Hand-over note after the visit to the pet brand

The customer sells comfort toys online, to families and to older people who can't keep a live animal. They want a furry robot pet hamster in a denim outfit. It lies on its belly on a lap or table and needn't walk. It should feel stroking on head and back, hear voices, and answer with small sounds and a moving head.

Volume is 10,000 a year. They aim at €149 in the web shop, so the dressed pet should leave the factory at about €40.

What they need:
- At rest it fits a mailer insert of 240 × 145 × 115 mm. Mass is 350 g at most.
- The head looks up and down by at least 20° and tilts at least 35° to each side. The body must stay down when it looks up.
- It plays for 5 hours, then charges within 6 hours from a USB-C lead with a plug body of up to 12.35 × 6.5 mm. It stays dressed while charging.
- It carries a resting hand of 20 N on its back. Children will also force the head: allow 50 N at the nose, in any direction.
- It survives a fall of 0.85 m, in the parcel or off a table.
- Nothing a child can grip comes off at 90 N. It is sold as a toy for ages 3 and up, under EN 71-1 and EN 62115.
- The outfit comes off without tools and has a place on its back for a small name tag.

Returns worry them most. Their last plush robot came back with stripped gears, snapped necks and dirty fur. The fur must come off for washing and go back on. Their repair bench must be able to change any electrical part without soldering. Use is indoors, but loose fibres get everywhere, and they want none in the mechanism.

---

**What a child does to a neck**

The everyday loads are small. The dressed head weighs an estimated 86 g, centred 31 mm ahead of the nod axis, so holding it level takes 0.086 × 9.81 × 0.031 = 0.026 N m. Abuse is another matter: 50 N at the nose, 73 mm from that axis, is 3.65 N m. No small servo holds that, and none should try. The drive must give way, and solid stops must take the load. The fall is the hardest case: 0.29 kg from 0.85 m brings 2.4 J, possibly all of it through the nose and neck.

**Twist in the body, nod in the neck**

Two axes give the movements asked for: a twist along the body and a nod across it. They cross at one point, so the fur round the neck has one centre to move about.

The order matters. With the nod first, the twist servo would ride in the head. Its 14.6 g, with output and horn, would move about 80 mm forward and shift the pet's centre of mass by 14.6 × 80 / 290 = 4 mm. With the twist first, that servo stays in the body. A firm chest pad then bears on the table from about 10 mm ahead of the estimated centre of mass, so the pet can look up without tipping. With the other order, 6 mm would be left.

Both axes use the same 13 g metal-gear servo: one part to buy and one spare to stock, with a plug crimped on to suit its axis. It is rated 0.06 N m and stalls at 0.18 N m.
- The nod needs 0.026 N m to hold the head. Pressing the chin down to raise the chest takes at most an estimated 0.1 N m, so that is a short gesture.
- The twist needs about 0.01 N m with the head raised and turned, as its weight then lies only 11 mm to the side.

Each horn is a bought overload type that slips at 0.25 N m, above stall. The gears are therefore spared when the head is forced.

**A neck that lands on stops**

The neck carrier is moulded in acetal, which runs dry against ABS. It holds the nod servo in a cup, and behind that it has a hollow 20 mm journal between two flanges. The journal turns in a collar formed by the two body shells, with 0.2 mm radial play. The flanges carry the pet when it is picked up by the head.

The head hangs on a nylon yoke with arms of 4 × 12 mm. Held by the horn alone, a sideways push would put the whole 3.65 N m on a plastic horn. A flanged acetal bush on the opposite arm turns this into a pair of forces of about 90 N, 42 mm apart.

Travel is 40° each way in twist and 25° in nod, with stops 5° further on. In nod, two 2 mm ribs in each head shell land flat on the servo's cup. Pushed at the nose, they carry 3.65 N m / 16.4 mm = 220 N over 23 mm², about 10 MPa. In twist, a lug on the carrier meets two buttressed ribs in the lower body shell.

For a fall on the nose, two ribs in the lower head shell stand a few tenths of a millimetre ahead of the yoke. They meet it before the screw posts take the full blow.

**Two shells instead of a tube**

A tubular body with end caps would need a separate bearing plate. Body and head are each split level into two ABS halves with 2 mm walls, so the body halves close round the journal and are its bearing. The openings for plug and switch lie on the split and need no slides in the tool. At 10,000 a year moulding pays, and ABS suits the price.

The battery lies low, the twist servo above it, and the main board on top. At the 1.1 W average, 5 hours take 5.5 Wh. A 1.8 Ah pouch cell gives 1.8 × 3.7 = 6.7 Wh at 35 g. Three rechargeable AA cells would add about 45 g and use up most of the 60 g still allowed. The cell is taped into a walled bay, and a padded bar stands 1.5 mm clear of it to leave room for swelling.

**Fur that moves and comes off**

Plush glued to the shells would look right but couldn't be washed. The plush is sewn into one skin instead, with a 150 mm zip from the chest round the rump. Moulded foam gives the soft shape, and hook-and-loop tapes on brow and chin make the face follow the head.

The neck has two flexible layers. A folded knit sleeve, tied to both shells, keeps fibres out. A stretch-knit gusset between the furs of head and body is tucked 19 mm under the head's fur, which gives 38 mm of slack. Full nod and twist together need about √(20.5² + 28.5²) = 35 mm.

Eyes and paws have 4 mm posts, staked over nylon washers behind the knit. At 90 N a post sees 90 / 12.6 = 7 MPa.

The outfit is die-cut cloth. Its neck and belly bands close underneath with hook-and-loop tape. A welded steel ring on the back takes the name tag, held by a loop of woven tape stitched in under the pocket.

**Sensing, power and leads**

Copper foils inside crown and back sense stroking through the shell. A 28 mm speaker sits behind a grille in the chin, and a microphone in a rubber boot in the crown. The USB-C socket and the switch sit in the rump, below the skirt's hem and behind the zip. The plug opening is 13 × 7.2 mm, about 0.3 mm clear all round.

The head's six-wire harness and the nod servo's lead run through the journal, close to the twist axis, with slack loops. Every lead has a keyed plug, and no two sockets on a board are alike. The 5 V rail gives 1.4 A, so the controller cuts it when the servos together pass 1.3 A. It also cuts it after half a second over 0.45 A on one servo, which is how it notices a held head.

**Putting it together, and opening it again**

1. Tape the cell into the lower body shell, and fit its bar and the port board.
2. Build the neck as a unit: nod servo, yoke, bush and head board. Draw the leads through the journal, add the twist servo with its mount, and lower the unit into the shell.
3. Fit the main board, plug the cell in last, and close the body.
4. Screw the lower head shell to the yoke, and the upper one to the lower.
5. Tie on the sleeve and add the padding.
6. Pull the sewn skin on head first, close the zip, and dress the pet.

For repair the skin comes off, the padding peels away, and the sleeve's ties are cut and renewed. The rest is screws, plugs and some adhesive seats.

**Check against the brief**

- Size at rest: met, within 240 × 145 × 115 mm. About 210 mm long and 102 mm high over the fur, 128.5 mm wide over the paws.
- Mass: met by estimate, 290 g of 350 g.
- Head travel: met at the joints, 25° up and down, 40° to each side. On a table the chin already rests, so nodding down lifts the chest instead, and only briefly. The customer must say whether that counts as looking down; the drag of sleeve and fur on both servos is to be tested.
- Body stays down: met by estimate, with about 10 mm in hand.
- Play time: 6.7 / 1.1 = 6 hours calculated, down to an empty cell. The servos stop below 3.6 V, so 82% of the charge must lie above that; to be checked on the cell's discharge curve, then tested.
- Charging: 1.8 Ah / 0.45 A = 4 hours plus the final taper, an estimated 4.7; to be tested. Charging while dressed: met. So is plug fit, though the port board should be centred first: its screw holes can take 0.2 of the 0.3 mm.
- Resting hand: met. If only 40 mm of the shell's length carries 20 N, it sees about 8 MPa, where ABS bears about 40.
- 50 N at the nose: the nod stops bear 10 MPa, against about 40 for ABS; the bending of the cup's 2 mm wall is still to be worked out. Pushed up at the nose, the yoke's two rear screws see an estimated 200 N each and hold about 350 N. A sideways push on the head, raised to its stop, also puts 50 × 0.041 = 2 N m on the twist stop. The lug's root and the collar must be worked out, then tested.
- Fall of 0.85 m: to be tested. The estimated 650 N along the neck leaves the least margin in the carrier, at the pilot hole of the nod servo's rear ear. About half of it crosses that servo's shaft, whose side load the maker must confirm.
- 90 N pull: the posts see 7 MPa of the 40 or so that ABS bears. Staked heads, knit, seams, ring and the paws' soft skins are to be tested. The outfit's hook-and-loop closures are made to open by hand and give way sooner, so the outfit misses this. The customer must say whether it may; if not, it needs stronger closures.
- Stroking, voices and sounds: to be tested. The back foils must sense through foam, fur and several layers of cloth.
- Removable outfit and tag ring: met.
- Washable fur: the skin comes off by the zip, but the foam face, about 290 mm round, must squeeze through a neck seam of about 260 mm; to be tested. If the two can't give 30 mm, the face must be slimmer.
- Repair without soldering: met by whole units. Socket and switch are changed with the port board, the microphone with the crown's foil.
- Fibres: the sleeve closes the neck. It has only about 1 mm of cloth to spare with both axes on their stops. The openings for plug and switch aren't sealed and fur lies right outside them, so this need isn't met yet. Before release a foam seal must close each gap from inside, round the socket and round the switch's lever, which must still slide freely; then this is to be tested. The model still lacks both seals.
- EN 71-1 and EN 62115: to be tested.
- €40: not costed yet; this needs quotes before release. One servo type, the shells as bearing, openings on the split and die-cut clothes serve it.

One trade-off remains: there is no brake, so the head can sink to the table when power is off.

design.py (build123d, millimetres) builds the pieces and their assembly, and ends with product, the parts list, where each made piece names the folder of its shop programs. Its other words: bodies: what moves as one, the first standing still; joins: how the copies of a body hold; joints: a tree, each at 0 in the pose drawn; cables: drawn only; order: each copy with the way it comes from, and how far; show: about six seconds of the product at work; along: threaded on before the wire is fixed; slings: cloth or cord fast to two bodies; in_place: wound, tied or threaded where it sits; yearly: how many are made in a year; spec: the ratings, loads, sizes and flows of such a product; drives: what moves each axis. Part 1 of 2:

FILE: design.py
"""Furry robot pet in a denim outfit. x runs from the face to the rump; the head twists about x and nods about y."""
import functools
import math
import random

from build123d import *


def sin(angle): return math.sin(math.radians(angle))
def cos(angle): return math.cos(math.radians(angle))
def tan(angle): return math.tan(math.radians(angle))


# ---- axes
AXIS_Z = 45  # the twist axis, which is the body's too
NOD_X = 22  # where the nod axis crosses it
HEAD_X, HEAD_Z = -9, 50  # the middle of the head shell's dome
TWIST, NOD, OVERRUN = 40, 25, 5  # travel each way, and on to the stops

# ---- mouldings and their screws
WALL, RIB, DRAFT, SHUT_OFF = 2, 1.2, 0.6, 4  # windows lean more, where steel shuts on steel
LIP_W, LIP_H, LIP_PLAY = 0.8, 1.5, 0.1  # play on each side
SCREW_D, SCREW_HEAD_D, SCREW_HEAD_H, SCREW_L, SHORT_SCREW_L = 2, 3.8, 1.6, 8, 6  # thread-forming, for plastics
PILOT_D, PILOT_DEEP, CLEAR_D, BOSS_D, WELL_D, WELL_BOSS_D = 1.6, 7.5, 2.4, 4.5, 4.4, 7
BOSS_Z, POST_D, POST_CORE_D = 7, 5.5, 3.2  # where the halves' bosses meet; tall posts are cored out from below
SEAT_R, SEAT_W, BEAD_W, BEAD_H = 29, 8, 1.6, 0.8  # where the neck sleeve is tied on, on both shells

# ---- micro servo, 13 g, with its overload horn; z is the shaft, from the ears' underside
SERVO_L, SERVO_W, SERVO_NEAR, SERVO_UP, SERVO_DOWN = 22.8, 12.2, 6.1, 6.8, 15.9
SERVO_FAR, SERVO_MID = SERVO_NEAR - SERVO_L, SERVO_NEAR - SERVO_L / 2
EAR_SPAN, EAR_PITCH, EAR_T = 32.3, 27.8, 2.5
EAR_HOLES = (SERVO_MID - EAR_PITCH / 2, SERVO_MID + EAR_PITCH / 2)
GEAR_COVER_D, IDLER_COVER_D, GEAR_COVER_TOP, SPLINE_D, SPLINE_TOP, LEAD_Z = 11.6, 5.6, 10.8, 4.8, 13.8, -11.9
HORN_HUB_D, HORN_W, HORN_T, HORN_TOP, HORN_WEB, HORN_LONG, HORN_SHORT, HORN_SCREW_L = 9, 5.5, 4, 16.6, 1, 10.5, 7, 4
SERVO_PLAY, SERVO_END_PLAY = 0.25, 0.6  # pushed to the front of its cup, the servo passes with its lead lying flat behind it

# ---- neck carrier, from the crossing of the axes
JOURNAL_R, BORE_R, FLANGE_R, FLANGE_T, RUN_PLAY = 10, 8, 13, 2, 0.2
FLANGE_X, JOURNAL_L, HORN_X = 16, 8.4, 36
CARRIER_REAR = FLANGE_X + 2 * FLANGE_T + JOURNAL_L
EAR_SEAT, EAR_BOSS_D, EAR_BOSS_H, CHEEK_Y = 1.5, 5, 7, 9  # the ears lie on bosses that stand proud of the cup
CUP_DEEP, CUP_Z = SERVO_DOWN - EAR_SEAT + 0.3, SERVO_W / 2 + SERVO_PLAY
CUP_FRONT, CUP_REAR = SERVO_FAR - SERVO_END_PLAY, SERVO_NEAR + SERVO_END_PLAY
CUP_REAR_T, CUP_ROOT_R = 3.5, 2.5  # the rear wall carries the servo's near ear, and braces the cheeks
LUG_R, LUG_T, LUG_L = 18, 4, 5
PIVOT_BOSS_D, PIVOT_BOSS_Y = 8.5, 19.3

# ---- head yoke, and the flanged bush on which it turns
ARM_T, ARM_H, ARM_Y = 4, 12, (-EAR_SEAT - HORN_TOP, PIVOT_BOSS_Y + RUN_PLAY)  # inner faces: at the horn, at the bush
YOKE_FRONT, YOKE_WEB_X, YOKE_PLATE_T, YOKE_EAR = -53, -36, 3, 3.5  # a frame of two arms and two webs; each web has a plate for two screws
YOKE_HOLES = [(x, side * y) for x, y in ((-31, 26), (-48.5, 14.5)) for side in (-1, 1)]
HEAD_BOARD_L, HEAD_BOARD_W, HEAD_BOARD_CORNER, HEAD_BOARD_HOLES = 16, 32, 2, [(0, -12.5), (0, 12.5)]  # on the rear web
BUSH_D, BUSH_PLAY, BUSH_L, BUSH_FLANGE_T = 6.5, 0.3, ARM_T + 2 * RUN_PLAY, 1
BUSH_FLOOR = BUSH_L + BUSH_FLANGE_T - SCREW_HEAD_H

# ---- body shell, from the twist axis
BODY_R, RUMP_X, WAIST_X = 35, 107, 62
COLLAR_X, COLLAR_R = NOD_X + FLANGE_X + FLANGE_T + RUN_PLAY, JOURNAL_R + RUN_PLAY + WALL
BODY_SEAT_X, COLLAR_ROOT_R = 48, 4
BODY_BEAD_X = BODY_SEAT_X + BEAD_H + 0.2
BODY_SCREWS = [(x, y) for x in (64, RUMP_X) for y in (-28, 28)]
TWIST_EARS_X = NOD_X + HORN_X + HORN_TOP
CRADLE_X, SADDLE_Z = TWIST_EARS_X - EAR_T / 2, SERVO_W / 2 + 1  # the tops of the posts that carry the twist servo's mount
MOUNT_L, MOUNT_W, LEG_L, LEG_W, LEG_PAST = 47.5, 11, 6, 4.2, 3
CLAMP_SPAN, CLAMP_W, CLAMP_RIM = 40, 9, 3
CLAMP_SCREWS = [(CRADLE_X, -SERVO_MID + side * CLAMP_SPAN / 2) for side in (-1, 1)]
STOP_Y = LUG_R * sin(TWIST + OVERRUN) + LUG_T / 2 * cos(TWIST + OVERRUN)
CELL_L, CELL_W, CELL_T, CELL_X, CELL_Z, CELL_BOARD_L = 51.5, 34, 10, 103.5, -20.5, 4.5  # pouch cell 103450
CELL_PAD_T, PAD_T, SWELL = 1, 1.5, 1.5  # foam tape under the cell; sponge on the bar, which stands clear of it
BAY_PLAY, BAY_CLAMP_X, BAY_CLAMP_Z = 0.6, 97, CELL_Z + CELL_T + SWELL + PAD_T
BAY_FRONT, BAY_END, BAY_FLOOR = CELL_X - CELL_L / 2 - 1.5, CELL_X + CELL_L / 2 - CELL_BOARD_L + BAY_PLAY, CELL_Z - CELL_PAD_T
FLOOR_W, FLOOR_RIB, FLOOR_CORES = 31, 1.6, 3  # the bay's flat floor is cored out from the belly
BAY_SCREWS = [(BAY_CLAMP_X, side * CLAMP_SPAN / 2) for side in (-1, 1)]
BOARD_T, SCREW_ROOM = 1.6, 5.5  # no copper under the screws' heads
MAIN_L, MAIN_W, MAIN_CORNER, MAIN_X, MAIN_Z = 56, 48, 4, 96, 13
MAIN_HOLES = [(x, y) for x in (-12, 22) for y in (-21, 21)]
PORT_R, PORT_FRONT, PORT_TONGUE_X, PORT_TONGUE_W, PORT_CORNER = 32.2, 14.5, 3, 32, 1.5  # the port board, from the middle of the rump's dome
PORT_HOLES = [(20, 20), (18.5, -21.5), (26.5, -10.5)]
USB_MOUTH, USB_L, USB_W, USB_DEEP, USB_OPENING = 33, 8.9, 3.2, 6.8, (13, 7.2)  # USB-C receptacle, mouth 8.34 x 2.56; the opening takes a plug's body of 12.35 x 6.5
PORT_Z = -BOARD_T - USB_W / 2  # the socket faces the rear, on the shells' split
SWITCH_R, SWITCH_TURN, SWITCH_L, SWITCH_W, LEVER_L, SWITCH_TRAVEL, SWITCH_OPENING = 29.3, 25, 8.6, 4.4, 6, 2, (5.5, 3)
SWITCH_PINS, SWITCH_LEGS = (-2, 0, 2), (-4.1, 4.1)
PH, XH = (2, 3.9, 4.5, 6, 8, -0.55, 0.75), (2.5, 4.9, 5.75, 7, 9.8, -0.5, 0.95)  # JST: pitch, ends, width, height, height mated, offset, hole
CONNECTORS = {f"{ways}-way": (ways, *PH) for ways in range(2, 7)} | {"cell": (3, *XH)}
SOCKETS = {"head": ("main", "6-way", -24, -4, 90), "nod": ("main", "3-way", -24, 9, 90), "twist": ("main", "4-way", -14.5, -10, 0),  # board, kind, x, y, turn; no two on a board are alike
           "cell": ("main", "cell", -2.4, -10, 0), "port": ("main", "5-way", -2.5, 10, 0), "back": ("main", "2-way", 13, 14, 0),
           "charger": ("port", "5-way", 6.5, 0, 90),
           "neck": ("head", "6-way", 3.6, 0, 90), "crown": ("head", "3-way", -4.2, -3, 90), "speaker": ("head", "2-way", -4.2, 5.2, 90)}
FOIL_T, FOIL_W, FOIL_ANGLE, BACK_FOIL_X = 0.1, 12, 33, (70, 92)

# ---- head shell, from the middle of its dome
HEAD_R, CROWN_L, HEAD_SEAT_X = 37, 13, 21
HEAD_BEAD_X = HEAD_SEAT_X + SEAT_W - BEAD_H - 0.6
HEAD_SCREWS = [(-28, 0), (9, -30), (9, 30)]
NOD_AT = Vector(NOD_X - HEAD_X, 0, AXIS_Z - HEAD_Z)
NOD_STOP_X = (CUP_FRONT - WALL) * cos(NOD + OVERRUN) + (CUP_Z + WALL) * sin(NOD + OVERRUN)
NOD_STOP_Z = (WALL - CUP_FRONT) * sin(NOD + OVERRUN) + (CUP_Z + WALL) * cos(NOD + OVERRUN)
NOD_STOP_Y, NOD_STOP_LAP, GUSSET_L = (2.5, 9.5), 5, 4.5
YOKE_RIB, YOKE_PLAY = 1.8, 0.3
SPEAKER_D, SPEAKER_H, SPEAKER_OPEN, SPEAKER_X, SPEAKER_Z = 28, 5, 24, -3, -30
GRILLE_D, GRILLE_PITCH = 3, 4.4
MIC_D, MIC_H, MIC_X, MIC_Z, BOOT_D, BOOT_H, SOUND_HOLE_D = 6, 2.7, -7, 33.5, 8.6, 4.5, 1.5

# ---- padding, sleeve and zip
FOAM_T, FOAM_GRIP, SPEAKER_WINDOW, MIC_WINDOW, PORT_WINDOW = 5, 0.8, 24, 5, (-9, 21, -7, 7)
FACE_INSET, DIMPLE_R = 0.7, 7.5  # the face's padding lies just under the knit
CHEST_X, CHEST_ANGLE = 44, 45  # a firm pad under the sleeve's seat reaches ahead of the centre of mass, so that the pet can hold its head up
ANCHOR_X, ANCHOR_ANGLE = (-40, -36, -32, -28), 26  # hook-and-loop tapes on brow and chin make the face turn with the head
GUSSET_T, GUSSET_TUCK, GUSSET_RISE, GUSSET_FOLD_R = 0.3, 19, 2.5, 38.7  # stretch knit between the furs of head and body, tucked under the ruff
SLEEVE_T, SLEEVE_FOLD, SLEEVE_FOLDS, FOLD_LAND = 0.5, 5, 4, 1.2  # each fold is blunt at its crest and in its trough
TIE_W, TIE_T, TIE_HEAD, TIE_R = 3.6, 1.2, (5.5, 6.5, 4.5), SEAT_R + SLEEVE_T / 2  # drawn tight, it halves the knit
ZIP_L, ZIP_W, ZIP_T, ZIP_COIL, ZIP_R, ZIP_END = 150, 16, 0.5, 4, BODY_R + FOAM_T, 30  # from the chest round the rump, to this angle above the socket

# ---- fur: the long pile is drawn as brushed locks of its knit backing
FUR_T, FUR_DEEP = 0.25, 0.3  # the knit, and its depth square to the skin
FUR_R = BODY_R + FOAM_T + 0.5  # where the outfit presses the pile flat
RUFF_R = FUR_R + 1.5  # the edge of the head's fur
SEAM_X, SEAM_LEAN = 27, 22  # the neck seam: its place on the axis, and how far its top leans back
HEAD_FRONT, HEAD_SIDE, HEAD_TOP, HEAD_CHIN, HEAD_FULL = 51, 49.5, 46.5, 46.5, 2.15  # the head at the roots of its locks
CROWN_BACK, CHEEK_BACK = 60, 130  # the crown falls toward the neck, the cheeks stay full
HEAD_RINGS = [(0, 1), (0.1, 18), (0.18, 22), (0.27, 30), (0.36, 38), (0.45, 46), (0.54, 54), (0.63, 54), (0.72, 54), (0.8, 54), (0.88, 54), (0.945, 54), (1, 54)]  # share of the way from the eye, locks
CROWN_SHARE, CURL, WHORL = 0.63, 0.06, 0.3  # the centre seam's share of a panel's edge; sweep of the locks; share that dips toward the eye
BELLY_Z, BELLY_ANGLE = 6, 164  # the flat strip on which it lies, with the zip behind it
BAND_W, BELLY_BAND_X = 8, 88
BODY_RINGS = [(SEAM_X, 1, 0, 64), (SEAM_X + BAND_W + 0.5, 1, 0, 64), (42, 0.8, 0.3, 65), (49, 0.6, 0.6, 62), (56, 0.4, 0.9, 59), (63, 0.2, 1, 61), (71, 0, 1, 66), (79, 0, 1, 71),  # x, lean, fullness, edge of the outfit
              (BELLY_BAND_X - 0.5, 0, 0.9, 77), (BELLY_BAND_X + 1, 0, 0, 78), (BELLY_BAND_X + BAND_W + 0.5, 0, 0, 80), (102, 0, 0.2, 80), (RUMP_X + 1, 0, 0.3, 79)]
RUMP_RINGS = [(11, 0.3, 76), (22, 0.2, 68), (33, 0.1, 60), (44, 0, 60), (55, 0, 60), (66, 0, 60), (78, 0, 60), (90, 0, 60)]  # slope, fullness, edge of the outfit
FLANK = [(0, 0), (55, 0), (88, 3.5), (110, 5.5), (135, 10), (150, 5), (BELLY_ANGLE, 0), (180, 0)]  # angle from the spine, how far the pile stands out
LOCK_REACH, LOCK_RISE, LOCK_EDGE, LOCK_STROKES = (0.8, 1.35), (0.3, 0.6), 72, 90  # overhang by length, height by width, sharpest edge
EYE_WAY, EYE_SEAT, EYE_D, EYE_RISE, EYE_FLAT = Vector(-32, -39, -8).normalized(), 49, 13, 2.5, 12  # within the last angle the knit lies flat under the eye
EYE_POST_D, EYE_WASHER_D, EYE_WASHER_T = 4, 11, 3  # the post parts the stitches of the knit, which isn't cut
EYE_POST_L, STAKE_D, STAKE_T = FUR_DEEP + EYE_WASHER_T, 5.6, 1
PAW_X, PAW_ANGLE, PAW_OUT, PAW_D = 41, 105, 52, 28
PAW_SEAT, PAW_SKIN_T, PAW_SKIN_END, PAW_NECK_D, PAW_NECK_T = 39, 2.5, -9, 18, 1.4  # a soft skin moulded over a hard core, which is staked like the eyes
PAW_ROOT, PAW_CLEAR = PAW_SEAT - PAW_OUT, 11.5

# ---- outfit: outlines of the left side, as x and the angle from the spine; the gingham's checks are left off
CLOTH_T = 1
BAND_R, SHIRT_R, BIB_R, BIB_TOP = (FUR_R + layer * CLOTH_T for layer in range(4))
SHIRT = [(45, 0), (44, 25), (39, 50), (37, 63), (49, 63), (60, 56), (75, 67), (91, 77), (101, 76), (93, 38), (93, 0)]
BIB = [(56, 0), (56, 12), (54, 21), (61, 36), (73, 36), (93, 38), (95, 20), (95, 0)]
SHOULDER = [(54, 21), (45, 30), (41, 50), (49, 50), (56, 39), (61, 36)]
POCKET = [(69, 0), (69, 29), (85, 28), (85, 0)]
POCKET_R, POCKET_Z = 32, 12.6  # it arches over the tails of the ring's loop
SKIRT_WAIST = [(90, 0), (90, 38), (97, 76)]
SKIRT_HEM = [(97, 76), (112, 73), (125, 63), (135, 48), (133, 36), (133, 22), (131, 0)]
NECK_BAND_START, BELLY_BAND_START, BAND_END = 58, 70, 179
TAB_ANGLE, TAB_T = 22, 0.8  # hook-and-loop closures under the belly
RING_X, RING_D, RING_WIRE, RING_DIP = 60, 9.5, 1.5, 4
LOOP_W, LOOP_T, LOOP_R, LOOP_L, LOOP_CLOSE = 5, 0.5, 1.15, 15, 45  # woven tape; both tails run under the pocket, through two bar tacks
LOOP_FLAP = (2 * (LOOP_R + LOOP_T / 2) * cos(LOOP_CLOSE) - LOOP_T - 0.05) / sin(LOOP_CLOSE)
LOOP_TAIL = LOOP_L - 2 * (LOOP_R + LOOP_T / 2) * sin(LOOP_CLOSE) - LOOP_FLAP * cos(LOOP_CLOSE)
STITCH_D = 0.3
STITCHES = [(BAND_R, (101, 72), (112, 69), (123, 60), (131, 47), (130, 35), (130, 21), (128, 8), (128, 0)),  # the skirt's hem and its two seams
            (BAND_R, (96, 42), (106, 47), (118, 51), (131, 53)), (BAND_R, (97, 50), (106, 55), (116, 59), (126, 60)),
            (BIB_R, (62, 33), (73, 33), (83, 34), (92, 35)), (BIB_R, (59, 35), (54, 39), (48, 48)), (BIB_R, (54, 24), (47, 31), (43, 48)),  # bib and shoulder straps
            (POCKET_R, (71, 0), (71, 13), (71, 26)), (POCKET_R, (76, 0), (76, 13), (76, 26)), (POCKET_R, (71, 26), (77, 25.5), (83, 25)), (POCKET_R, (83, 0), (83, 12), (83, 25))]

BASE, TOP = (Align.CENTER, Align.CENTER, Align.MIN), (Align.CENTER, Align.CENTER, Align.MAX)
HEAD_MID = Vector(0, 0, HEAD_Z)
SEAM = Plane((SEAM_X, 0, AXIS_Z), (cos(SEAM_LEAN), 0, -sin(SEAM_LEAN)), (sin(SEAM_LEAN), 0, cos(SEAM_LEAN)))  # the fur panels' own frame


# ================= features that the mouldings share
def posts(spots, d, root, top):
    """Drafted posts or cores along z, d across at their top."""
    high = abs(top - root)
    return [Solid.make_cone(d / 2 + high * tan(DRAFT), d / 2, high, Plane((x, y, root), z_dir=(0, 0, top - root))) for x, y in spots]


def pilots(spots, mouth, way, deep=PILOT_DEEP):
    """Cored holes for thread-forming screws, up (1) or down (-1) from their mouth."""
    return posts(spots, PILOT_D - deep * tan(DRAFT), mouth, mouth + way * deep)


def rib(x0, x1, y0, y1, root, top, lean=DRAFT):
    """A drafted rib or core along z, with these sizes at its top."""
    ends = [(root, abs(top - root) * tan(lean)), (top, 0)]
    return Solid.make_loft([Wire.make_polygon([(x0 - g, y0 - g, z), (x1 + g, y0 - g, z), (x1 + g, y1 + g, z), (x0 - g, y1 + g, z)]) for z, g in ends], ruled=True)


def both_flanks(*solids):
    return [*solids, *(solid.mirror(Plane.XZ) for solid in solids)]


def body_outline(inset, past=0):
    """Half of the body shell's section, so far under its skin."""
    with BuildSketch() as outline:
        with BuildLine():
            Polyline((RUMP_X + BODY_R - inset, 0), (COLLAR_X - past, 0), (COLLAR_X - past, COLLAR_R - inset), (BODY_SEAT_X - WALL + inset - 0.1, COLLAR_R - inset),
                     (BODY_SEAT_X + inset, SEAT_R - inset), (BODY_SEAT_X + SEAT_W + 0.4 * inset, SEAT_R - inset), (WAIST_X + 0.4 * inset, BODY_R - inset), (RUMP_X, BODY_R - inset))
            CenterArc((RUMP_X, 0), BODY_R - inset, 0, 90)
        make_face()
        if not inset:  # the collar's root carries the head
            fillet(outline.vertices().sort_by_distance((BODY_SEAT_X - WALL, COLLAR_R))[0], COLLAR_ROOT_R)
    return outline.sketch


def head_outline(inset, past=0):
    """Half of the head shell's section, so far under its skin."""
    with BuildSketch() as outline:
        with BuildLine():
            Polyline((inset - HEAD_R, 0), (HEAD_SEAT_X + SEAT_W + past, 0), (HEAD_SEAT_X + SEAT_W + past, SEAT_R - WALL - 1), (HEAD_SEAT_X + SEAT_W + past - 0.4, SEAT_R - inset), (HEAD_SEAT_X - 0.4 * inset, SEAT_R - inset),
                     (CROWN_L - 0.4 * inset, HEAD_R - inset), (0, HEAD_R - inset))
            CenterArc((0, 0), HEAD_R - inset, 90, 90)
        make_face()
    return outline.sketch


def turned(outline, side=0):
    """The outline turned about x: all round, or only above (1) or below (-1) the split."""
    return Solid.revolve(outline.face(), 180 if side else 360, Axis((0, 0, 0), (side or 1, 0, 0)))


def half_shell(outline, side, bead_x):
    with BuildSketch() as section:
        add(outline(0))
        with Locations((bead_x, SEAT_R)):
            Circle(BEAD_H)  # keeps the sleeve's tie on its seat
        add(outline(WALL, 1), mode=Mode.SUBTRACT)
    return turned(section.sketch, side)


def lip(outline, x0, x1, play=0):
    """The strip along the inside of the rim, by which one half locates the other."""
    with BuildSketch() as strip:
        add(outline(WALL - LIP_W - play, 1))
        add(outline(WALL + play, 2), mode=Mode.SUBTRACT)
        with Locations(((x0 + x1) / 2, 0)):
            Rectangle(x1 - x0 + 2 * play, 100, mode=Mode.INTERSECT)
        mirror(about=Plane.XZ)
    return strip.sketch


def screw_wells(spots, deep):
    return posts(spots, WELL_D, -deep, BOSS_Z - WALL)


def post_cores(grow=0):
    tops = [([(MAIN_X + x, y) for x, y in MAIN_HOLES], MAIN_Z), (CLAMP_SCREWS, SADDLE_Z)]
    return [core for spots, top in tops for core in posts(spots, POST_CORE_D + 2 * grow, -BODY_R, top - PILOT_DEEP - RIB + grow)]


def floor_cores(grow=0):
    pitch = (FLOOR_W - FLOOR_RIB) / FLOOR_CORES
    half = (pitch - FLOOR_RIB) / 2 + grow
    return [rib(BAY_FRONT + 1 - grow, BAY_END - 1 + grow, y - half, y + half, -BODY_R - 1, BAY_FLOOR - WALL + grow) for y in (pitch * (k - (FLOOR_CORES - 1) / 2) for k in range(FLOOR_CORES))]


def port_openings(side):
    """Notches in the rim, above (1) or below (-1) the split, for the charging plug and the switch's lever."""
    openings = [(0, 0, USB_OPENING), (SWITCH_TURN, PORT_Z + BOARD_T + SWITCH_W / 2, SWITCH_OPENING)]
    return [Pos(RUMP_X, 0) * Rot(0, 0, turn) * rib(BODY_R - 2 * WALL, BODY_R + 1, -wide / 2, wide / 2, -side * WALL, z + side * high / 2, SHUT_OFF) for turn, z, (wide, high) in openings]


# ================= body
def make_body_shell_lower():
    board_posts, port_posts = [(MAIN_X + x, y) for x, y in MAIN_HOLES], [(RUMP_X + x, y) for x, y in PORT_HOLES]
    bay_side, lug_x = CELL_W / 2 + BAY_PLAY, NOD_X + CARRIER_REAR
    with BuildPart() as shell:
        add(posts(BODY_SCREWS, WELL_BOSS_D, -BODY_R, BOSS_Z))
        add(posts(board_posts, POST_D, -BODY_R, MAIN_Z))
        add(posts(port_posts, BOSS_D, -BODY_R, PORT_Z))
        add(posts(CLAMP_SCREWS, POST_D, -BODY_R, SADDLE_Z))
        add(posts(BAY_SCREWS, BOSS_D, -BODY_R, BAY_CLAMP_Z))
        add(rib(BAY_FRONT - 0.5, BAY_END + 0.5, -FLOOR_W / 2, FLOOR_W / 2, -BODY_R, BAY_FLOOR))  # the cell's bay: floor, ends and sides
        add([rib(BAY_FRONT - RIB, BAY_FRONT, -BODY_R, BODY_R, -BODY_R, CELL_Z + CELL_T + SWELL), rib(BAY_END, BAY_END + RIB, -BODY_R, BODY_R, -BODY_R, CELL_Z + 2.6)])
        add(both_flanks(rib(BAY_CLAMP_X - 8, BAY_CLAMP_X + 16, bay_side, bay_side + RIB, -BODY_R, CELL_Z + CELL_T + SWELL)))
        add(both_flanks(rib(BODY_SEAT_X - WALL, lug_x + LUG_L + 1, STOP_Y + 0.1, STOP_Y + 0.1 + WALL, -BODY_R, -6),  # twist stop and its buttress
                        rib(lug_x + LUG_L / 2, lug_x + LUG_L / 2 + RIB, STOP_Y + 1, BODY_R, -BODY_R, -6)))
        add(turned(body_outline(WALL / 2)), mode=Mode.INTERSECT)
        add(half_shell(body_outline, -1, BODY_BEAD_X))
        extrude(lip(body_outline, BODY_SEAT_X + 4, RUMP_X + BODY_R), LIP_H, dir=(0, 0, 1))
        add(screw_wells(BODY_SCREWS, BODY_R) + post_cores() + floor_cores() + port_openings(-1), mode=Mode.SUBTRACT)
        add(posts(BODY_SCREWS, CLEAR_D, 0, BOSS_Z + 1), mode=Mode.SUBTRACT)
        add(pilots(board_posts, MAIN_Z, -1) + pilots(port_posts, PORT_Z, -1), mode=Mode.SUBTRACT)
        add(pilots(CLAMP_SCREWS, SADDLE_Z, -1) + pilots(BAY_SCREWS, BAY_CLAMP_Z, -1), mode=Mode.SUBTRACT)
    return shell.part


def make_body_shell_upper():
    with BuildPart() as shell:
        add(posts(BODY_SCREWS, BOSS_D, BODY_R, BOSS_Z))
        add(turned(body_outline(WALL / 2)), mode=Mode.INTERSECT)
        add(half_shell(body_outline, 1, BODY_BEAD_X))
        extrude(lip(body_outline, BODY_SEAT_X + 4, RUMP_X + BODY_R, LIP_PLAY), LIP_H + 0.2, dir=(0, 0, 1), mode=Mode.SUBTRACT)
        add(pilots(BODY_SCREWS, BOSS_Z, 1) + port_openings(1), mode=Mode.SUBTRACT)
    return shell.part


LEG_SPOTS = [(side * EAR_PITCH / 2, -SADDLE_Z) for side in (-1, 1)]
MOUNT_X = (MOUNT_W - EAR_T) / 2 - LEG_L - 0.3


def make_servo_mount():
    """A bridge over the twist servo, whose ears are screwed to its two legs."""
    with BuildPart() as mount:
        add([rib(-EAR_T / 2 - LEG_L, 0, y - LEG_W / 2, y + LEG_W / 2, 0, z - LEG_PAST) for y, z in LEG_SPOTS])
        split(bisect_by=Plane.YZ.offset(-EAR_T / 2), keep=Keep.BOTTOM)
        with BuildSketch():
            with Locations((MOUNT_X, 0)):
                RectangleRounded(MOUNT_W, MOUNT_L, CLAMP_W / 2)
        extrude(amount=WALL + CLAMP_RIM, taper=1)
        with BuildSketch(Plane.XY.offset(WALL)):
            with Locations((MOUNT_X, 0)):
                RectangleRounded(MOUNT_W - 2 * RIB - 0.2, MOUNT_L - 2 * RIB - 0.2, CLAMP_W / 2 - RIB)
        extrude(amount=CLAMP_RIM, taper=-1, mode=Mode.SUBTRACT)
        with GridLocations(0, CLAMP_SPAN, 1, 2):
            Hole(CLEAR_D / 2)
        add(along_x(pilots(LEG_SPOTS, -EAR_T / 2, -1)), mode=Mode.SUBTRACT)
    return mount.part


def make_clamp_bar():
    with BuildPart() as clamp:
        with BuildSketch():
            SlotCenterToCenter(CLAMP_SPAN, CLAMP_W, rotation=90)
        extrude(amount=WALL + CLAMP_RIM, taper=1)
        with BuildSketch(Plane.XY.offset(WALL)):
            SlotCenterToCenter(CLAMP_SPAN, CLAMP_W - 2 * RIB - 0.6, rotation=90)
        extrude(amount=CLAMP_RIM, taper=-1, mode=Mode.SUBTRACT)
        with GridLocations(0, CLAMP_SPAN, 1, 2):
            Hole(CLEAR_D / 2)
    return clamp.part


def make_clamp_pad():
    with BuildPart() as pad:
        with BuildSketch():
            RectangleRounded(CLAMP_W, SERVO_L - 1, 1)
        extrude(amount=PAD_T)
    return pad.part


def make_cell_pad():
    with BuildPart() as pad:
        with BuildSketch():
            RectangleRounded(CELL_L - CELL_BOARD_L - 1, CELL_W - 4, 2)
        extrude(amount=CELL_PAD_T)
    return pad.part


def board_outline(name):
    with BuildSketch() as outline:
        if name == "port":
            Circle(PORT_R)
            split(bisect_by=Plane.YZ.offset(PORT_FRONT))
            with Locations((PORT_TONGUE_X, 0)):
                Rectangle(PORT_FRONT, PORT_TONGUE_W, align=(Align.MIN, Align.CENTER))
            fillet(outline.vertices().filter_by_position(Axis.X, 0, PORT_FRONT + 1), PORT_CORNER)
        else:
            RectangleRounded(*{"main": (MAIN_L, MAIN_W, MAIN_CORNER), "head": (HEAD_BOARD_L, HEAD_BOARD_W, HEAD_BOARD_CORNER)}[name])
    return outline.sketch


def bare_board(name, holes):
    with BuildPart() as board:
        with BuildSketch():
            add(board_outline(name))
            with Locations(*holes):
                Circle(CLEAR_D / 2, mode=Mode.SUBTRACT)
            for _, kind, x, y, turn in (row for row in SOCKETS.values() if row[0] == name):
                ways, pitch, *_, hole = CONNECTORS[kind]
                with Locations(Location((x, y), turn)):
                    with GridLocations(pitch, 0, ways, 1):
                        Circle(hole / 2, mode=Mode.SUBTRACT)
        extrude(amount=BOARD_T)
    return board.part


def make_main_board():
    return bare_board("main", MAIN_HOLES)


def make_head_board():
    return bare_board("head", HEAD_BOARD_HOLES)


def make_port_board():
    with BuildPart() as board:
        add(bare_board("port", PORT_HOLES))
        for legs, hole in ((SWITCH_PINS, 0.9), (SWITCH_LEGS, 1.5)):
            with Locations(*[Rot(0, 0, SWITCH_TURN) * Pos(SWITCH_R, y, BOARD_T) for y in legs]):
                Hole(hole / 2)
    return board.part


def electrode(radius):
    with BuildPart() as foil:
        with BuildSketch(Plane.XZ.rotated((FOIL_ANGLE, 0, 0))):
            with Locations((0, radius)):
                Rectangle(FOIL_W, FOIL_T, align=(Align.MIN, Align.MAX))
        revolve(axis=-Axis.X, revolution_arc=2 * FOIL_ANGLE)
    return foil.part


def make_back_electrode():
    return electrode(BODY_R - WALL)


def make_crown_electrode():
    return electrode(HEAD_R - WALL)


# ================= neck
def make_neck_carrier():
    ears = [(x, 0) for x in EAR_HOLES]
    with BuildPart() as carrier:
        with BuildSketch(Plane.XZ):  # the nod servo's cup, and its cheeks back to the journal
            with Locations((CUP_FRONT - WALL, 0)):
                Rectangle(FLANGE_X + 1 - CUP_FRONT + WALL, 2 * (CUP_Z + WALL), align=(Align.MIN, Align.CENTER))
        extrude(amount=-CUP_DEEP - WALL, taper=DRAFT)
        with BuildSketch():
            Polygon((CUP_REAR, CUP_DEEP + WALL), (FLANGE_X + 1, BORE_R), (FLANGE_X + 2, BORE_R), (FLANGE_X + 2, CUP_DEEP + WALL), align=None)
        extrude(amount=FLANGE_R, both=True, mode=Mode.SUBTRACT)
        add(carrier_cable_way(), mode=Mode.SUBTRACT)
        add([carrier_cheek(z) for z in (CUP_Z, -CUP_Z - WALL)])
        add(along_y(posts(ears, EAR_BOSS_D, 0, EAR_BOSS_H) + posts(ears, EAR_BOSS_D, 0, -EAR_SEAT) + posts([(0, 0)], PIVOT_BOSS_D, CUP_DEEP, PIVOT_BOSS_Y)))
        add(carrier_pocket(), mode=Mode.SUBTRACT)
        with BuildSketch():  # journal between two flanges
            front, rear = FLANGE_X + FLANGE_T, CARRIER_REAR - FLANGE_T
            Polygon((FLANGE_X, 0), (CARRIER_REAR, 0), (CARRIER_REAR, FLANGE_R), (rear, FLANGE_R), (rear - 0.1, JOURNAL_R), (front, JOURNAL_R), (front - 0.1, FLANGE_R), (FLANGE_X + 0.3, FLANGE_R), (FLANGE_X, BORE_R - 1), align=None)
        revolve(axis=Axis.X)
        add(along_x(posts([(0, -HORN_LONG), (0, HORN_LONG)], BOSS_D, CARRIER_REAR, HORN_X)))
        with Locations((CARRIER_REAR, 0, -LUG_R)):  # meets the twist stops
            Box(LUG_L, LUG_T, LUG_R - HORN_LONG, align=(Align.MIN, Align.CENTER, Align.MIN))
        add(carrier_bore(), mode=Mode.SUBTRACT)
        add(along_x(pilots([(0, -HORN_LONG), (0, HORN_LONG)], HORN_X, -1, SHORT_SCREW_L)), mode=Mode.SUBTRACT)
        add(along_y(pilots(ears, -EAR_SEAT, 1, PILOT_DEEP - 0.5) + pilots([(0, 0)], PIVOT_BOSS_Y, -1)), mode=Mode.SUBTRACT)
    return carrier.part


def carrier_cheek(z):
    """Carries the cup's wall on beside the servo, across the whole flange."""
    def section(x, y, g): return Wire.make_polygon([(x, y, z + g), (FLANGE_X + 1, y, z + g), (FLANGE_X + 1, y, z + WALL - g), (x, y, z + WALL - g)])
    return Solid.make_loft([section(-CHEEK_Y / 2, 0, 0), section(FLANGE_X - 1, -CHEEK_Y, CHEEK_Y * tan(DRAFT))], ruled=True)


def along_x(solids):
    return [Plane.YZ * solid for solid in solids]


def along_y(solids):
    return [Rot(-90, 0, 0) * solid for solid in solids]


def carrier_pocket():
    return along_y([rib(CUP_FRONT, CUP_REAR, -CUP_Z, CUP_Z, -EAR_SEAT - 1, CUP_DEEP)])


def carrier_cable_way():
    """The gap behind the cup, and the window for the servo's lead."""
    with BuildPart() as gap:
        add(rib(CUP_REAR + CUP_REAR_T, FLANGE_X + 2, -CUP_Z, CUP_Z, CUP_DEEP + WALL + 1, -1))
        fillet(gap.faces().sort_by(Axis.X)[0].edges().sort_by(SortBy.LENGTH)[-2:], CUP_ROOT_R)
    return along_y([gap.solid(), rib(CUP_REAR - 0.1, FLANGE_X - 2, 1.5 - CUP_Z, CUP_Z - 1.5, CUP_DEEP + WALL + 1, EAR_BOSS_H, SHUT_OFF)])


def carrier_bore():
    return along_x(posts([(0, 0)], 2 * BORE_R - 0.3, CARRIER_REAR + 0.1, FLANGE_X))


def make_head_yoke():
    left, right = ARM_Y
    (rear_x, _), (_, ear_y), (front_x, _), _ = YOKE_HOLES
    board_posts, ear = [(YOKE_WEB_X + x, y) for x, y in HEAD_BOARD_HOLES], ear_y + YOKE_EAR
    with BuildPart() as yoke:
        add(rib(YOKE_FRONT, HORN_SHORT + 4, left - ARM_T + 0.06, left - 0.06, 0, ARM_H / 2))
        add(rib(YOKE_FRONT, ARM_H / 2, right + 0.06, right + ARM_T - 0.06, 0, ARM_H / 2))
        add([rib(YOKE_FRONT, YOKE_FRONT + WALL, left - 1, right + 1, 0, ARM_H / 2), rib(YOKE_FRONT + 1, front_x + YOKE_EAR, left - 1, right + 1, 0, YOKE_PLATE_T / 2)])
        add([rib(YOKE_WEB_X - WALL / 2, YOKE_WEB_X + WALL / 2, -ear, ear, 0, ARM_H / 2), rib(YOKE_WEB_X, rear_x + YOKE_EAR + 1, 0.2 - ear, ear - 0.2, 0, YOKE_PLATE_T / 2)])
        add(posts(board_posts, BOSS_D, 0, ARM_H / 2))
        add(pilots(board_posts, ARM_H / 2, -1, ARM_H / 2 - 0.7), mode=Mode.SUBTRACT)
        mirror(about=Plane.XY)
        with Locations(*YOKE_HOLES):
            Hole(CLEAR_D / 2)
        with Locations(*[Plane.XZ.offset(ARM_T / 2 - left) * Pos(x, 0) for x in (-HORN_SHORT, HORN_SHORT)]):
            Cylinder(CLEAR_D / 2, ARM_T + 1, mode=Mode.SUBTRACT)
        with Locations(Plane.XZ.offset(-right - ARM_T / 2)):
            Cylinder((BUSH_D + BUSH_PLAY) / 2, ARM_T + 1, mode=Mode.SUBTRACT)
    return yoke.part


def make_pivot_bush():
    with BuildPart() as bush:
        add(posts([(0, 0)], BUSH_D - 0.1, BUSH_L, 0))
        chamfer(bush.edges().sort_by(Axis.Z)[0], 0.3)
        with Locations((0, 0, BUSH_L)):
            Cylinder(PIVOT_BOSS_D / 2, BUSH_FLANGE_T, align=BASE)
        with Locations((0, 0, BUSH_L + BUSH_FLANGE_T)):
            CounterBoreHole(SCREW_D / 2 + 0.1, WELL_D / 2 - 0.1, SCREW_HEAD_H)
    return bush.part


SLEEVE_FROM, SLEEVE_TO = HEAD_X + HEAD_SEAT_X + 1, BODY_SEAT_X + SEAT_W - 0.5
OVER_BEAD, HEAD_END = SEAT_R + BEAD_H, HEAD_X + HEAD_SEAT_X + SEAT_W
FOLD_STEP = (BODY_SEAT_X - HEAD_END) / (2 * SLEEVE_FOLDS)
SLEEVE_RINGS = [(SLEEVE_FROM, SEAT_R), (HEAD_END - BEAD_W - 1.2, SEAT_R), (HEAD_END - BEAD_W - 0.2, OVER_BEAD), (HEAD_END, OVER_BEAD),  # x, radius inside
                *[(HEAD_END + FOLD_STEP * k + side * FOLD_LAND / 2, SEAT_R + SLEEVE_FOLD * (k % 2)) for k in range(1, 2 * SLEEVE_FOLDS) for side in (-1, 1)],
                (BODY_SEAT_X, OVER_BEAD), (BODY_SEAT_X + BEAD_W - 0.2, OVER_BEAD), (BODY_SEAT_X + BEAD_W + 0.8, SEAT_R), (SLEEVE_TO, SEAT_R)]


def sleeve_form(lift, past=0):
    rings = [(SLEEVE_FROM - past, SEAT_R), *SLEEVE_RINGS[1:-1], (SLEEVE_TO + past, SEAT_R)]
    drop = [(HEAD_END, HEAD_Z - AXIS_Z), (BODY_SEAT_X, 0)]
    slopes = [0, *(math.degrees(math.atan2(r1 - r0, x1 - x0)) for (x0, r0), (x1, r1) in zip(rings, rings[1:])), 0]
    with BuildPart() as form:
        for (x, radius), before, after in zip(rings, slopes, slopes[1:]):
            with BuildSketch(Plane.YZ.offset(x - lift * tan((before + after) / 2))):  # the knit keeps its thickness on the flanks
                with Locations((0, between(drop, min(max(x, HEAD_END), BODY_SEAT_X))[0])):
                    Circle(radius + lift)
        loft(ruled=True)
    return form.part


def make_neck_sleeve():
    with BuildPart() as sleeve:  # its folds give the slack for both axes
        add(sleeve_form(SLEEVE_T))
        add(sleeve_form(0, 1), mode=Mode.SUBTRACT)
    return sleeve.part


# ================= head
YOKE_POSTS = [(NOD_AT.X + x, y) for x, y in YOKE_HOLES]


def nod_stop(side):
    """Two ribs and their web, whose slanted ends lie flat on the wall of the servo's cup."""
    x, root, top = NOD_AT.X + NOD_STOP_X, side * HEAD_R, NOD_AT.Z + side * (NOD_STOP_Z - NOD_STOP_LAP)
    cup = Pos(NOD_AT) * Rot(0, side * (NOD + OVERRUN), 0) * rib(-HEAD_R, HEAD_R, -HEAD_R, HEAD_R, -CUP_Z - WALL, CUP_Z + WALL, 0)
    ribs = [rib(x - 3, x + NOD_STOP_LAP, y - WALL / 2, y + WALL / 2, root, top) for y in NOD_STOP_Y]
    return [solid - cup for solid in (*ribs, rib(x - RIB, x, *NOD_STOP_Y, root, top))]


def grille():
    spots = [place.position for place in HexLocations(GRILLE_PITCH / 2, 7, 7)]
    middle = min(spots, key=lambda p: p.length)
    return posts([(SPEAKER_X + (p - middle).X, (p - middle).Y) for p in spots if (p - middle).length < SPEAKER_OPEN / 2 - GRILLE_D / 2], GRILLE_D, -HEAD_R - 1, SPEAKER_Z)


def make_head_shell_lower():
    with BuildPart() as shell:
        add(posts(HEAD_SCREWS, WELL_BOSS_D, -HEAD_R, BOSS_Z))
        add(posts([(SPEAKER_X, 0)], SPEAKER_D + 0.4 + 2 * RIB, -HEAD_R, SPEAKER_Z + 1.5))
        add(posts([(SPEAKER_X, 0)], SPEAKER_D + 0.4, SPEAKER_Z + 2, SPEAKER_Z) + posts([(SPEAKER_X, 0)], SPEAKER_OPEN + 1, SPEAKER_Z + 1, -HEAD_R - 1), mode=Mode.SUBTRACT)
        add(posts(YOKE_POSTS, BOSS_D, -HEAD_R, NOD_AT.Z - YOKE_PLATE_T / 2))
        x, y, top = *YOKE_POSTS[1], NOD_AT.Z - ARM_H / 2 - 0.5
        add(both_flanks(rib(x - GUSSET_L, x + GUSSET_L, y - RIB / 2, y + RIB / 2, -HEAD_R, top), rib(x - RIB / 2, x + RIB / 2, y, HEAD_R, -HEAD_R, top)))
        x, y = YOKE_POSTS[3]
        add(both_flanks(rib(x - RIB / 2, x + RIB / 2, y, HEAD_R, -HEAD_R, top), rib(-HEAD_R, x, y - RIB / 2, y + RIB / 2, -HEAD_R, top)))
        add(both_flanks(rib(-HEAD_R, NOD_AT.X + YOKE_FRONT - YOKE_PLAY, y - YOKE_RIB / 2, y + YOKE_RIB / 2, -HEAD_R, 0)))  # in a fall on the nose, the yoke lands on these
        add(nod_stop(-1))
        add(turned(head_outline(WALL / 2)), mode=Mode.INTERSECT)
        add(half_shell(head_outline, -1, HEAD_BEAD_X))
        extrude(lip(head_outline, -HEAD_R, HEAD_SEAT_X + 4), LIP_H, dir=(0, 0, 1))
        add(screw_wells(HEAD_SCREWS, HEAD_R) + grille(), mode=Mode.SUBTRACT)
        add(posts(HEAD_SCREWS, CLEAR_D, 0, BOSS_Z + 1) + pilots(YOKE_POSTS, NOD_AT.Z - YOKE_PLATE_T / 2, -1, PILOT_DEEP + 2), mode=Mode.SUBTRACT)
    return shell.part


def make_head_shell_upper():
    with BuildPart() as shell:
        add(posts(HEAD_SCREWS, BOSS_D, HEAD_R, BOSS_Z))
        add(posts([(MIC_X, 0)], BOOT_D + 2 * RIB, HEAD_R, MIC_Z - BOOT_H))
        add(nod_stop(1))
        add(turned(head_outline(WALL / 2)), mode=Mode.INTERSECT)
        add(half_shell(head_outline, 1, HEAD_BEAD_X))
        extrude(lip(head_outline, -HEAD_R, HEAD_SEAT_X + 4, LIP_PLAY), LIP_H + 0.2, dir=(0, 0, 1), mode=Mode.SUBTRACT)
        add(posts([(MIC_X, 0)], BOOT_D - 0.3, MIC_Z - BOOT_H - 1, MIC_Z), mode=Mode.SUBTRACT)
        with Locations((MIC_X, 0, MIC_Z)):
            Hole(SOUND_HOLE_D / 2, 2 * WALL)
        add(pilots(HEAD_SCREWS, BOSS_Z, 1, PILOT_DEEP + 1.5), mode=Mode.SUBTRACT)
    return shell.part


def make_microphone_boot():
    with BuildPart() as boot:
        Cylinder(BOOT_D / 2, BOOT_H, align=TOP)
        chamfer(boot.edges().sort_by(Axis.Z)[-1], 0.4)
        with Locations((0, 0, -1)):
            Cylinder(MIC_D / 2 - 0.1, BOOT_H, align=TOP, mode=Mode.SUBTRACT)
        Hole(SOUND_HOLE_D)
    return boot.part


# ================= padding
def head_profile(x, inset):
    """The point at x on the brow's middle line, so far under the fur's roots; from the head's middle."""
    return x, (HEAD_TOP - inset) * (1 - (-x / (HEAD_FRONT - inset)) ** HEAD_FULL) ** (1 / HEAD_FULL)


def anchor_land(*corners):
    """That section of the brow's middle line, turned to each side."""
    return Solid.revolve(Plane.XZ.rotated((-ANCHOR_ANGLE, 0, 0)) * Face(Wire.make_polygon(corners)), 2 * ANCHOR_ANGLE, Axis.X)


def anchor_seats():
    """The recesses for the tapes, which run out toward the nose."""
    (front, low), *_, (rear, high) = floor = [head_profile(x, FUR_DEEP + 2 * TAB_T) for x in ANCHOR_X]
    seat = anchor_land(*floor, (rear, high + FOAM_T), (front - FOAM_T, high + FOAM_T), (front - FOAM_T, low - 1))
    return [seat, seat.rotate(Axis.X, 180)]


def make_head_padding():
    """Fills the face, which is wider than high; the eyes' washers sit in its two dimples."""
    with BuildPart() as foam:
        with BuildSketch():
            with BuildLine():
                nose = FACE_INSET - HEAD_FRONT
                brow = Spline((nose, 0), *[head_profile(nose * cos(angle), FACE_INSET) for angle in range(15, 91, 15)], tangents=((0, 1), (1, 0)))
                Polyline(brow @ 1, (0, 0), brow @ 0)
            make_face()
        revolve(axis=Axis.X)
        scale(by=(1, HEAD_SIDE / HEAD_TOP, 1), about=(0, 0, 0))
        split(bisect_by=Plane.YZ.offset(HEAD_X), keep=Keep.BOTTOM)
        with Locations((HEAD_X, 0, 0)):
            Sphere(HEAD_R - FOAM_GRIP, rotation=(0, 90, 0), mode=Mode.SUBTRACT)
        with Locations(*[Pos(-HEAD_MID) * place * Pos(0, 0, -FUR_DEEP) for place in both_sides(EYE)]):
            Cylinder(2 * EYE_D, FOAM_T, align=BASE, mode=Mode.SUBTRACT)
            Cone(STAKE_D / 2, DIMPLE_R, EYE_WASHER_T, align=TOP, mode=Mode.SUBTRACT)
        add(head_windows() + anchor_seats(), mode=Mode.SUBTRACT)
    return foam.part


def head_windows():
    return along_x([rib(-SPEAKER_WINDOW / 2, SPEAKER_WINDOW / 2, -2 * HEAD_R, -HEAD_R / 2, HEAD_X + 1, HEAD_X + SPEAKER_X - SPEAKER_OPEN / 2, SHUT_OFF),
                    rib(-MIC_WINDOW / 2, MIC_WINDOW / 2, HEAD_R / 2, 2 * HEAD_R, HEAD_X + 1, HEAD_X + MIC_X - MIC_WINDOW / 2, SHUT_OFF)])


def padding_outline(radius, past=0):
    with BuildSketch() as outline:
        with BuildLine():
            Polyline((RUMP_X + radius, 0), (WAIST_X - past, 0), (WAIST_X - past, radius), (RUMP_X, radius))
            CenterArc((RUMP_X, 0), radius, 0, 90)
        make_face()
    return outline.sketch


def port_window():
    return along_x([rib(*PORT_WINDOW, RUMP_X + 2 * BODY_R / 3, RUMP_X + BODY_R + 2 * FOAM_T, SHUT_OFF)])


def belly(inset):
    """The plane so far inside the fur's flat strip."""
    return Plane.XY.offset(BELLY_Z - AXIS_Z + inset)


def make_body_padding():
    with BuildPart() as foam:
        add(turned(padding_outline(BODY_R + FOAM_T)))
        add(turned(padding_outline(BODY_R - FOAM_GRIP, 1)), mode=Mode.SUBTRACT)
        split(bisect_by=belly(2 * ZIP_T))
        add(port_window(), mode=Mode.SUBTRACT)
    return foam.part


def make_chest_pad():
    outer, seat = BODY_R + FOAM_T, SEAT_R + SLEEVE_T
    with BuildPart() as foam:
        with BuildSketch(Plane.XZ.rotated((-CHEST_ANGLE, 0, 0))):
            Polygon((CHEST_X, -outer), (WAIST_X, -outer), (WAIST_X, -BODY_R), (WAIST_X - BODY_R + seat, -seat), (CHEST_X + BODY_R - seat, -seat), (CHEST_X, -BODY_R), align=None)
        revolve(axis=Axis.X, revolution_arc=2 * CHEST_ANGLE)
        split(bisect_by=belly(2 * ZIP_T))
    return foam.part


# ================= fur
def between(table, at):
    """A row of the table, read between its lines."""
    a, b = next(((a, b) for a, b in zip(table, table[1:]) if at <= b[0]), table[-2:])
    return [u + (v - u) * (at - a[0]) / (b[0] - a[0]) for u, v in zip(a[1:], b[1:])]


def round_of(corners):
    return list(zip(corners, corners[1:] + corners[:1]))


def on_body(x, angle, radius, lean=0):
    """A point round the body's axis, at an angle from the spine toward the left flank."""
    return Vector(x + lean * tan(SEAM_LEAN) * radius * cos(angle), -radius * sin(angle), AXIS_Z + radius * cos(angle))


def head_skin(s, t, lift):
    """The left half of the head: s runs round the eye, t from the eye to the panel's edge."""
    def ruff(angle):
        return (on_body(SEAM_X, angle, FUR_R + 5, 1) - HEAD_MID).normalized()

    s = (s + CURL * sin(360 * (s - 0.83)) * (1 - t * t)) % 1
    edge = ruff(180 * (1 - s) / (1 - CROWN_SHARE)) if s > CROWN_SHARE else ruff(0).rotate(Axis.Y, -(360 - ruff(0).get_angle(ruff(180))) * s / CROWN_SHARE)
    far = EYE_WAY.get_angle(edge)
    way = (EYE_WAY * sin(far * (1 - t)) + edge * sin(far * t)).normalized()
    sizes = (HEAD_FRONT if way.X < 0 else CROWN_BACK + (CHEEK_BACK - CROWN_BACK) * way.Y ** 4, HEAD_SIDE, HEAD_TOP if way.Z > 0 else HEAD_CHIN)
    reach = sum(abs(w / size) ** HEAD_FULL for w, size in zip(way, sizes)) ** (-1 / HEAD_FULL)
    flat = 1 if way.get_angle(EYE_WAY) < EYE_FLAT else min(1, max(0, (WHORL - t) / (WHORL - HEAD_RINGS[1][0])))
    root = HEAD_MID + way * (reach + (EYE_SEAT / way.dot(EYE_WAY) - reach) * flat + lift)
    angle = math.degrees(math.atan2(abs(root.Y), root.Z - AXIS_Z))
    gather = max(0, 1 - way.get_angle(ruff(angle)) / 8)  # drawn in to the neck seam
    return root + (on_body(SEAM_X, angle, RUFF_R + lift, 1) - root) * (1 if t == 1 and gather > 0.8 else gather ** 2)


def off_paw(point):
    return (point - on_body(PAW_X, PAW_ANGLE, FUR_R)).length - PAW_CLEAR

def body_skin(s, t, lift):
    """The left half of the body: s runs from the spine (0) past the outfit's edge (1) to the belly (2), t counts the rings."""
    rings = [(x, lean, 0, full, edge) for x, lean, full, edge in BODY_RINGS] + [(RUMP_X, 0, *ring) for ring in RUMP_RINGS]
    x, lean, slope, full, edge = between([(k, *ring) for k, ring in enumerate(rings)], t)
    angle, = between([(0, 0), (1, edge), (1.9, BELLY_ANGLE), (2, 180)], s)
    pile = full * between(FLANK, angle)[0] * (s > 1) * min(1, max(0, off_paw(on_body(x, angle, FUR_R, lean)) - 4) / 10)
    root = on_body(x + (FUR_R + lift) * sin(slope), angle, (FUR_R + lift) * cos(slope) + pile, lean)
    if off_paw(on_body(x, angle, FUR_R, lean)) < 4:  # flat between the paw and its washer
        root -= PAW.z_dir * max(0, PAW.to_local_coords(root).Z - PAW_ROOT - lift)
    return Vector(root.X, root.Y, max(root.Z, (BELLY_Z if s >= 1.9 and lean < 0.7 else 3) - lift))


def lock(front, left, back, right, comb, fits):
    """A hollow, pointed lock on one cell of the backing, leaning back: its heel, and its faces outside and inside."""
    mid, up = (left[0] + right[0]) / 2, (left[0] - left[1] + right[0] - right[1]).normalized()
    along, across = mid - front[0], right[0] - left[0]
    wide = across.cross(along.normalized()).length
    for stroke in range(LOCK_STROKES):  # combed shorter until it fits
        share, reach = comb.uniform(0.15, 0.7), comb.uniform(*LOCK_REACH) * (1 - 0.8 * stroke / LOCK_STROKES)
        heel = [(l + r) / 2 * (1 - share) + b * share for l, b, r in zip(left, back, right)]
        tip = mid + along * reach + across * comb.uniform(-0.4, 0.4) + up * wide * (1 + reach) * comb.uniform(*LOCK_RISE)
        tip = Vector(tip.X, tip.Y, max(tip.Z, 0))  # the floor flattens the lowest
        sides = round_of([front, left, heel, right])
        ways = [(q[0] - p[0]).cross(tip - p[0]).normalized() for p, q in sides]
        if not fits(tip) or max(u.get_angle(v) for u, v in round_of(ways)) > 180 - LOCK_EDGE:
            continue
        axis = (ways[0] - ways[2]).cross(ways[1] - ways[3])
        heart = tip + axis * ((mid - tip).dot(up) / axis.dot(up))
        near, *_, far = sorted(abs(way.dot(tip - heart)) for way in ways)
        if near > 1.3 * FUR_DEEP and far < 1.5 * near:
            def inset(point): return point + (heart - point) * FUR_DEEP / near
            return heel, [[p, q, tip] for (p, _), (q, _) in sides], [f for (p, u), (q, v) in sides for f in ([inset(p), inset(q), inset(tip)], [u, v, inset(q)], [u, inset(q), inset(p)])]


def brushed(skin, rings, grows, fits):
    """A panel's faces outside and inside, and its rim. Each ring lists its roots (s, t); a root is a point on the skin and one under it."""
    comb, root = random.Random(1), functools.cache(lambda s, t: [skin(s, t, lift) for lift in (0, -FUR_DEEP)])
    ahead, behind, outer, inner = {}, {}, [], []
    for k, (a, b) in enumerate(zip(rings, rings[1:])):  # each pair of roots is laced to the nearest root of the next ring
        i = j = 0
        while i < len(a) - 1 or j < len(b) - 1:
            if j == len(b) - 1 or i < len(a) - 1 and a[i][0] + a[i + 1][0] < b[j][0] + b[j + 1][0]:
                behind[k, i], i = b[j], i + 1
            else:
                ahead[k + 1, j], j = a[i], j + 1
    for k, ring in enumerate(rings):
        for i, pair in enumerate(zip(ring, ring[1:])):
            front, left, back, right = cell = [spot and root(*spot) for spot in (ahead.get((k, i)), pair[0], behind.get((k, i)), pair[1])]
            heel, outside, inside = all(cell) and all(grows(*spot) for spot in pair) and lock(*cell, comb, fits) or (None, [], [])
            backing = [f for f in ([(left, back, heel), (heel, back, right)] if heel else [(front, left, right), (left, back, right)]) if all(f)]
            outer += outside + [[corner[0] for corner in f] for f in backing]
            inner += inside + [[corner[1] for corner in f] for f in backing]
    edge = [ring[0] for ring in rings[1:]] + [ring[-1] for ring in rings[-2:0:-1]]
    return outer, inner, [root(*spot) for spot in (rings[-1][:-1] if len(rings[0]) == 1 else rings[0][::-1] + edge)]


@functools.cache
def head_locks():
    comb, rings = random.Random(2), [[(0, 0)]]
    for k, (t, count) in enumerate(HEAD_RINGS[1:], 1):
        ring = [((j + 0.5 * (k % 2) * (t < 1)) / count, t + comb.uniform(-0.012, 0.012) * (k > 1 and t < 1)) for j in range(count)]
        rings.append(ring + [(ring[0][0] + 1, ring[0][1])])
    return brushed(lambda s, t, lift: head_skin(round(s % 1, 9), t, lift), rings, lambda s, t: t > 0.12, lambda tip: tip.Y < -0.8 and SEAM.to_local_coords(tip).X < -0.5)


@functools.cache
def body_locks():
    last, rings = len(BODY_RINGS) + len(RUMP_RINGS) - 1, []
    for k in range(last):
        back, flank = (8, 17) if k < last - 4 else (6, 11) if k < last - 2 else (4, 7) if k < last - 1 else (2, 4)
        def steps(count): return [0, *((j + 0.5 * (k % 2)) / count for j in range(1 - k % 2, count))]
        rings.append([(s, k) for s in (*steps(back), *(1 + 0.9 * share for share in steps(flank)), 1.9, 2)])

    def grows(s, t):  # not under the outfit, the paw or the zip
        point = body_skin(s, t, 0)
        return point.X > SKIRT_HEM[-1][0] or 1 <= s <= 1.9 and t > 1 and not BELLY_BAND_X - 2 < point.X < BELLY_BAND_X + BAND_W + 2 and off_paw(point) > 2
    return brushed(body_skin, rings + [[(0, last)]], grows, lambda tip: tip.Y < -0.8 and (tip - PAW.origin).length > PAW_D / 2 + 1)


def faceted(faces):
    return Solid(Shell([Face(Wire.make_polygon([SEAM.to_local_coords(corner) for corner in face])) for face in faces])).fix()


@functools.cache
def fur_panel(locks):
    outer, inner, rim = locks()
    return faceted(outer + inner + [face for (p, u), (q, v) in round_of(rim) for face in ([p, q, v], [p, v, u])])


def fur(locks, right):
    with BuildPart() as panel:
        add(fur_panel(locks))
        if right:
            mirror(about=Plane.XZ, mode=Mode.REPLACE)
    return panel.part


def make_head_fur_left():
    return fur(head_locks, False)


def make_head_fur_right():
    return fur(head_locks, True)


def make_body_fur_left():
    return fur(body_locks, False)


def make_body_fur_right():
    return fur(body_locks, True)


def gusset_ridge(grow, past=0):
    """The room inside the gusset's fold, grown by so much; in the seam's frame."""
    def cone(at_seam, at_fold):
        ends = [(x, *between([(-GUSSET_TUCK, GUSSET_RISE, at_fold), (0, 0, at_seam)], x)) for x in (past, -GUSSET_TUCK - grow)]
        planes = [(Plane(SEAM.to_local_coords((SEAM_X + x, 0, AXIS_Z + z)), (0, 0, 1), (1, 0, 0)), radius) for x, z, radius in ends]
        return Solid.make_loft([Wire([Edge.make_ellipse(radius / cos(SEAM_LEAN), radius, plane)]) for plane, radius in planes], ruled=True)

    gap = RUFF_R - FUR_DEEP - GUSSET_T - FUR_R
    return cone(FUR_R + gap + grow, GUSSET_FOLD_R + gap + grow) - cone(FUR_R - grow, GUSSET_FOLD_R - grow)


def make_neck_gusset():
    with BuildPart() as gusset:  # its outer edge is sewn to the head's fur and its inner one to the body's; drawn out, it gives the slack for both axes
        add(gusset_ridge(GUSSET_T))
        add(gusset_ridge(0, 0.5), mode=Mode.SUBTRACT)
    return gusset.part


EYE = Plane(HEAD_MID + EYE_WAY * EYE_SEAT, z_dir=EYE_WAY)
PAW = Plane(on_body(PAW_X, PAW_ANGLE, PAW_OUT), (1, 0, 0), (0, -sin(PAW_ANGLE), cos(PAW_ANGLE)))


def eye_room():
    return posts([(0, 0)], EYE_D - 2 * WALL - 1, -1, EYE_D / 2 - 1)


def eye_blank(post_l):
    with BuildPart() as eye:
        with Locations((0, 0, EYE_RISE)):
            Sphere(EYE_D / 2)
        split(bisect_by=Plane.XY)
        add(eye_room(), mode=Mode.SUBTRACT)
        add(posts([(0, 0)], EYE_POST_D, EYE_D / 2, 0))
        Cylinder(EYE_POST_D / 2, post_l, align=TOP)
        chamfer(eye.faces().sort_by(Axis.Z)[0].edges(), 0.4)
    return eye.part


def staked(blank, seat):
    """That piece with its post staked hot over the washer."""
    with BuildPart() as piece:
        add(blank(EYE_POST_L + STAKE_T))
        with Locations((0, 0, seat - EYE_POST_L)):
            Cylinder(STAKE_D / 2, STAKE_T, align=TOP)
    return piece.part


def backing_washer(diameter):
    with BuildPart() as washer:
        Cylinder(diameter / 2, RIB, align=TOP)
        Cone(EYE_POST_D / 2 + RIB, EYE_POST_D / 2 + RIB + 0.3, EYE_WASHER_T, align=TOP)
        Hole(EYE_POST_D / 2 + 0.1)
    return washer.part


def make_eye():
    return staked(eye_blank, 0)


def make_eye_washer():
    return backing_washer(EYE_WASHER_D)


def paw_stem(inset):
    """The core's ball, so far under its surface, and its whole neck."""
    with BuildPart() as stem:
        Sphere(PAW_D / 2 - PAW_SKIN_T - inset)
        add(posts([(0, 0)], PAW_NECK_D, 0, PAW_ROOT))
    return stem.part
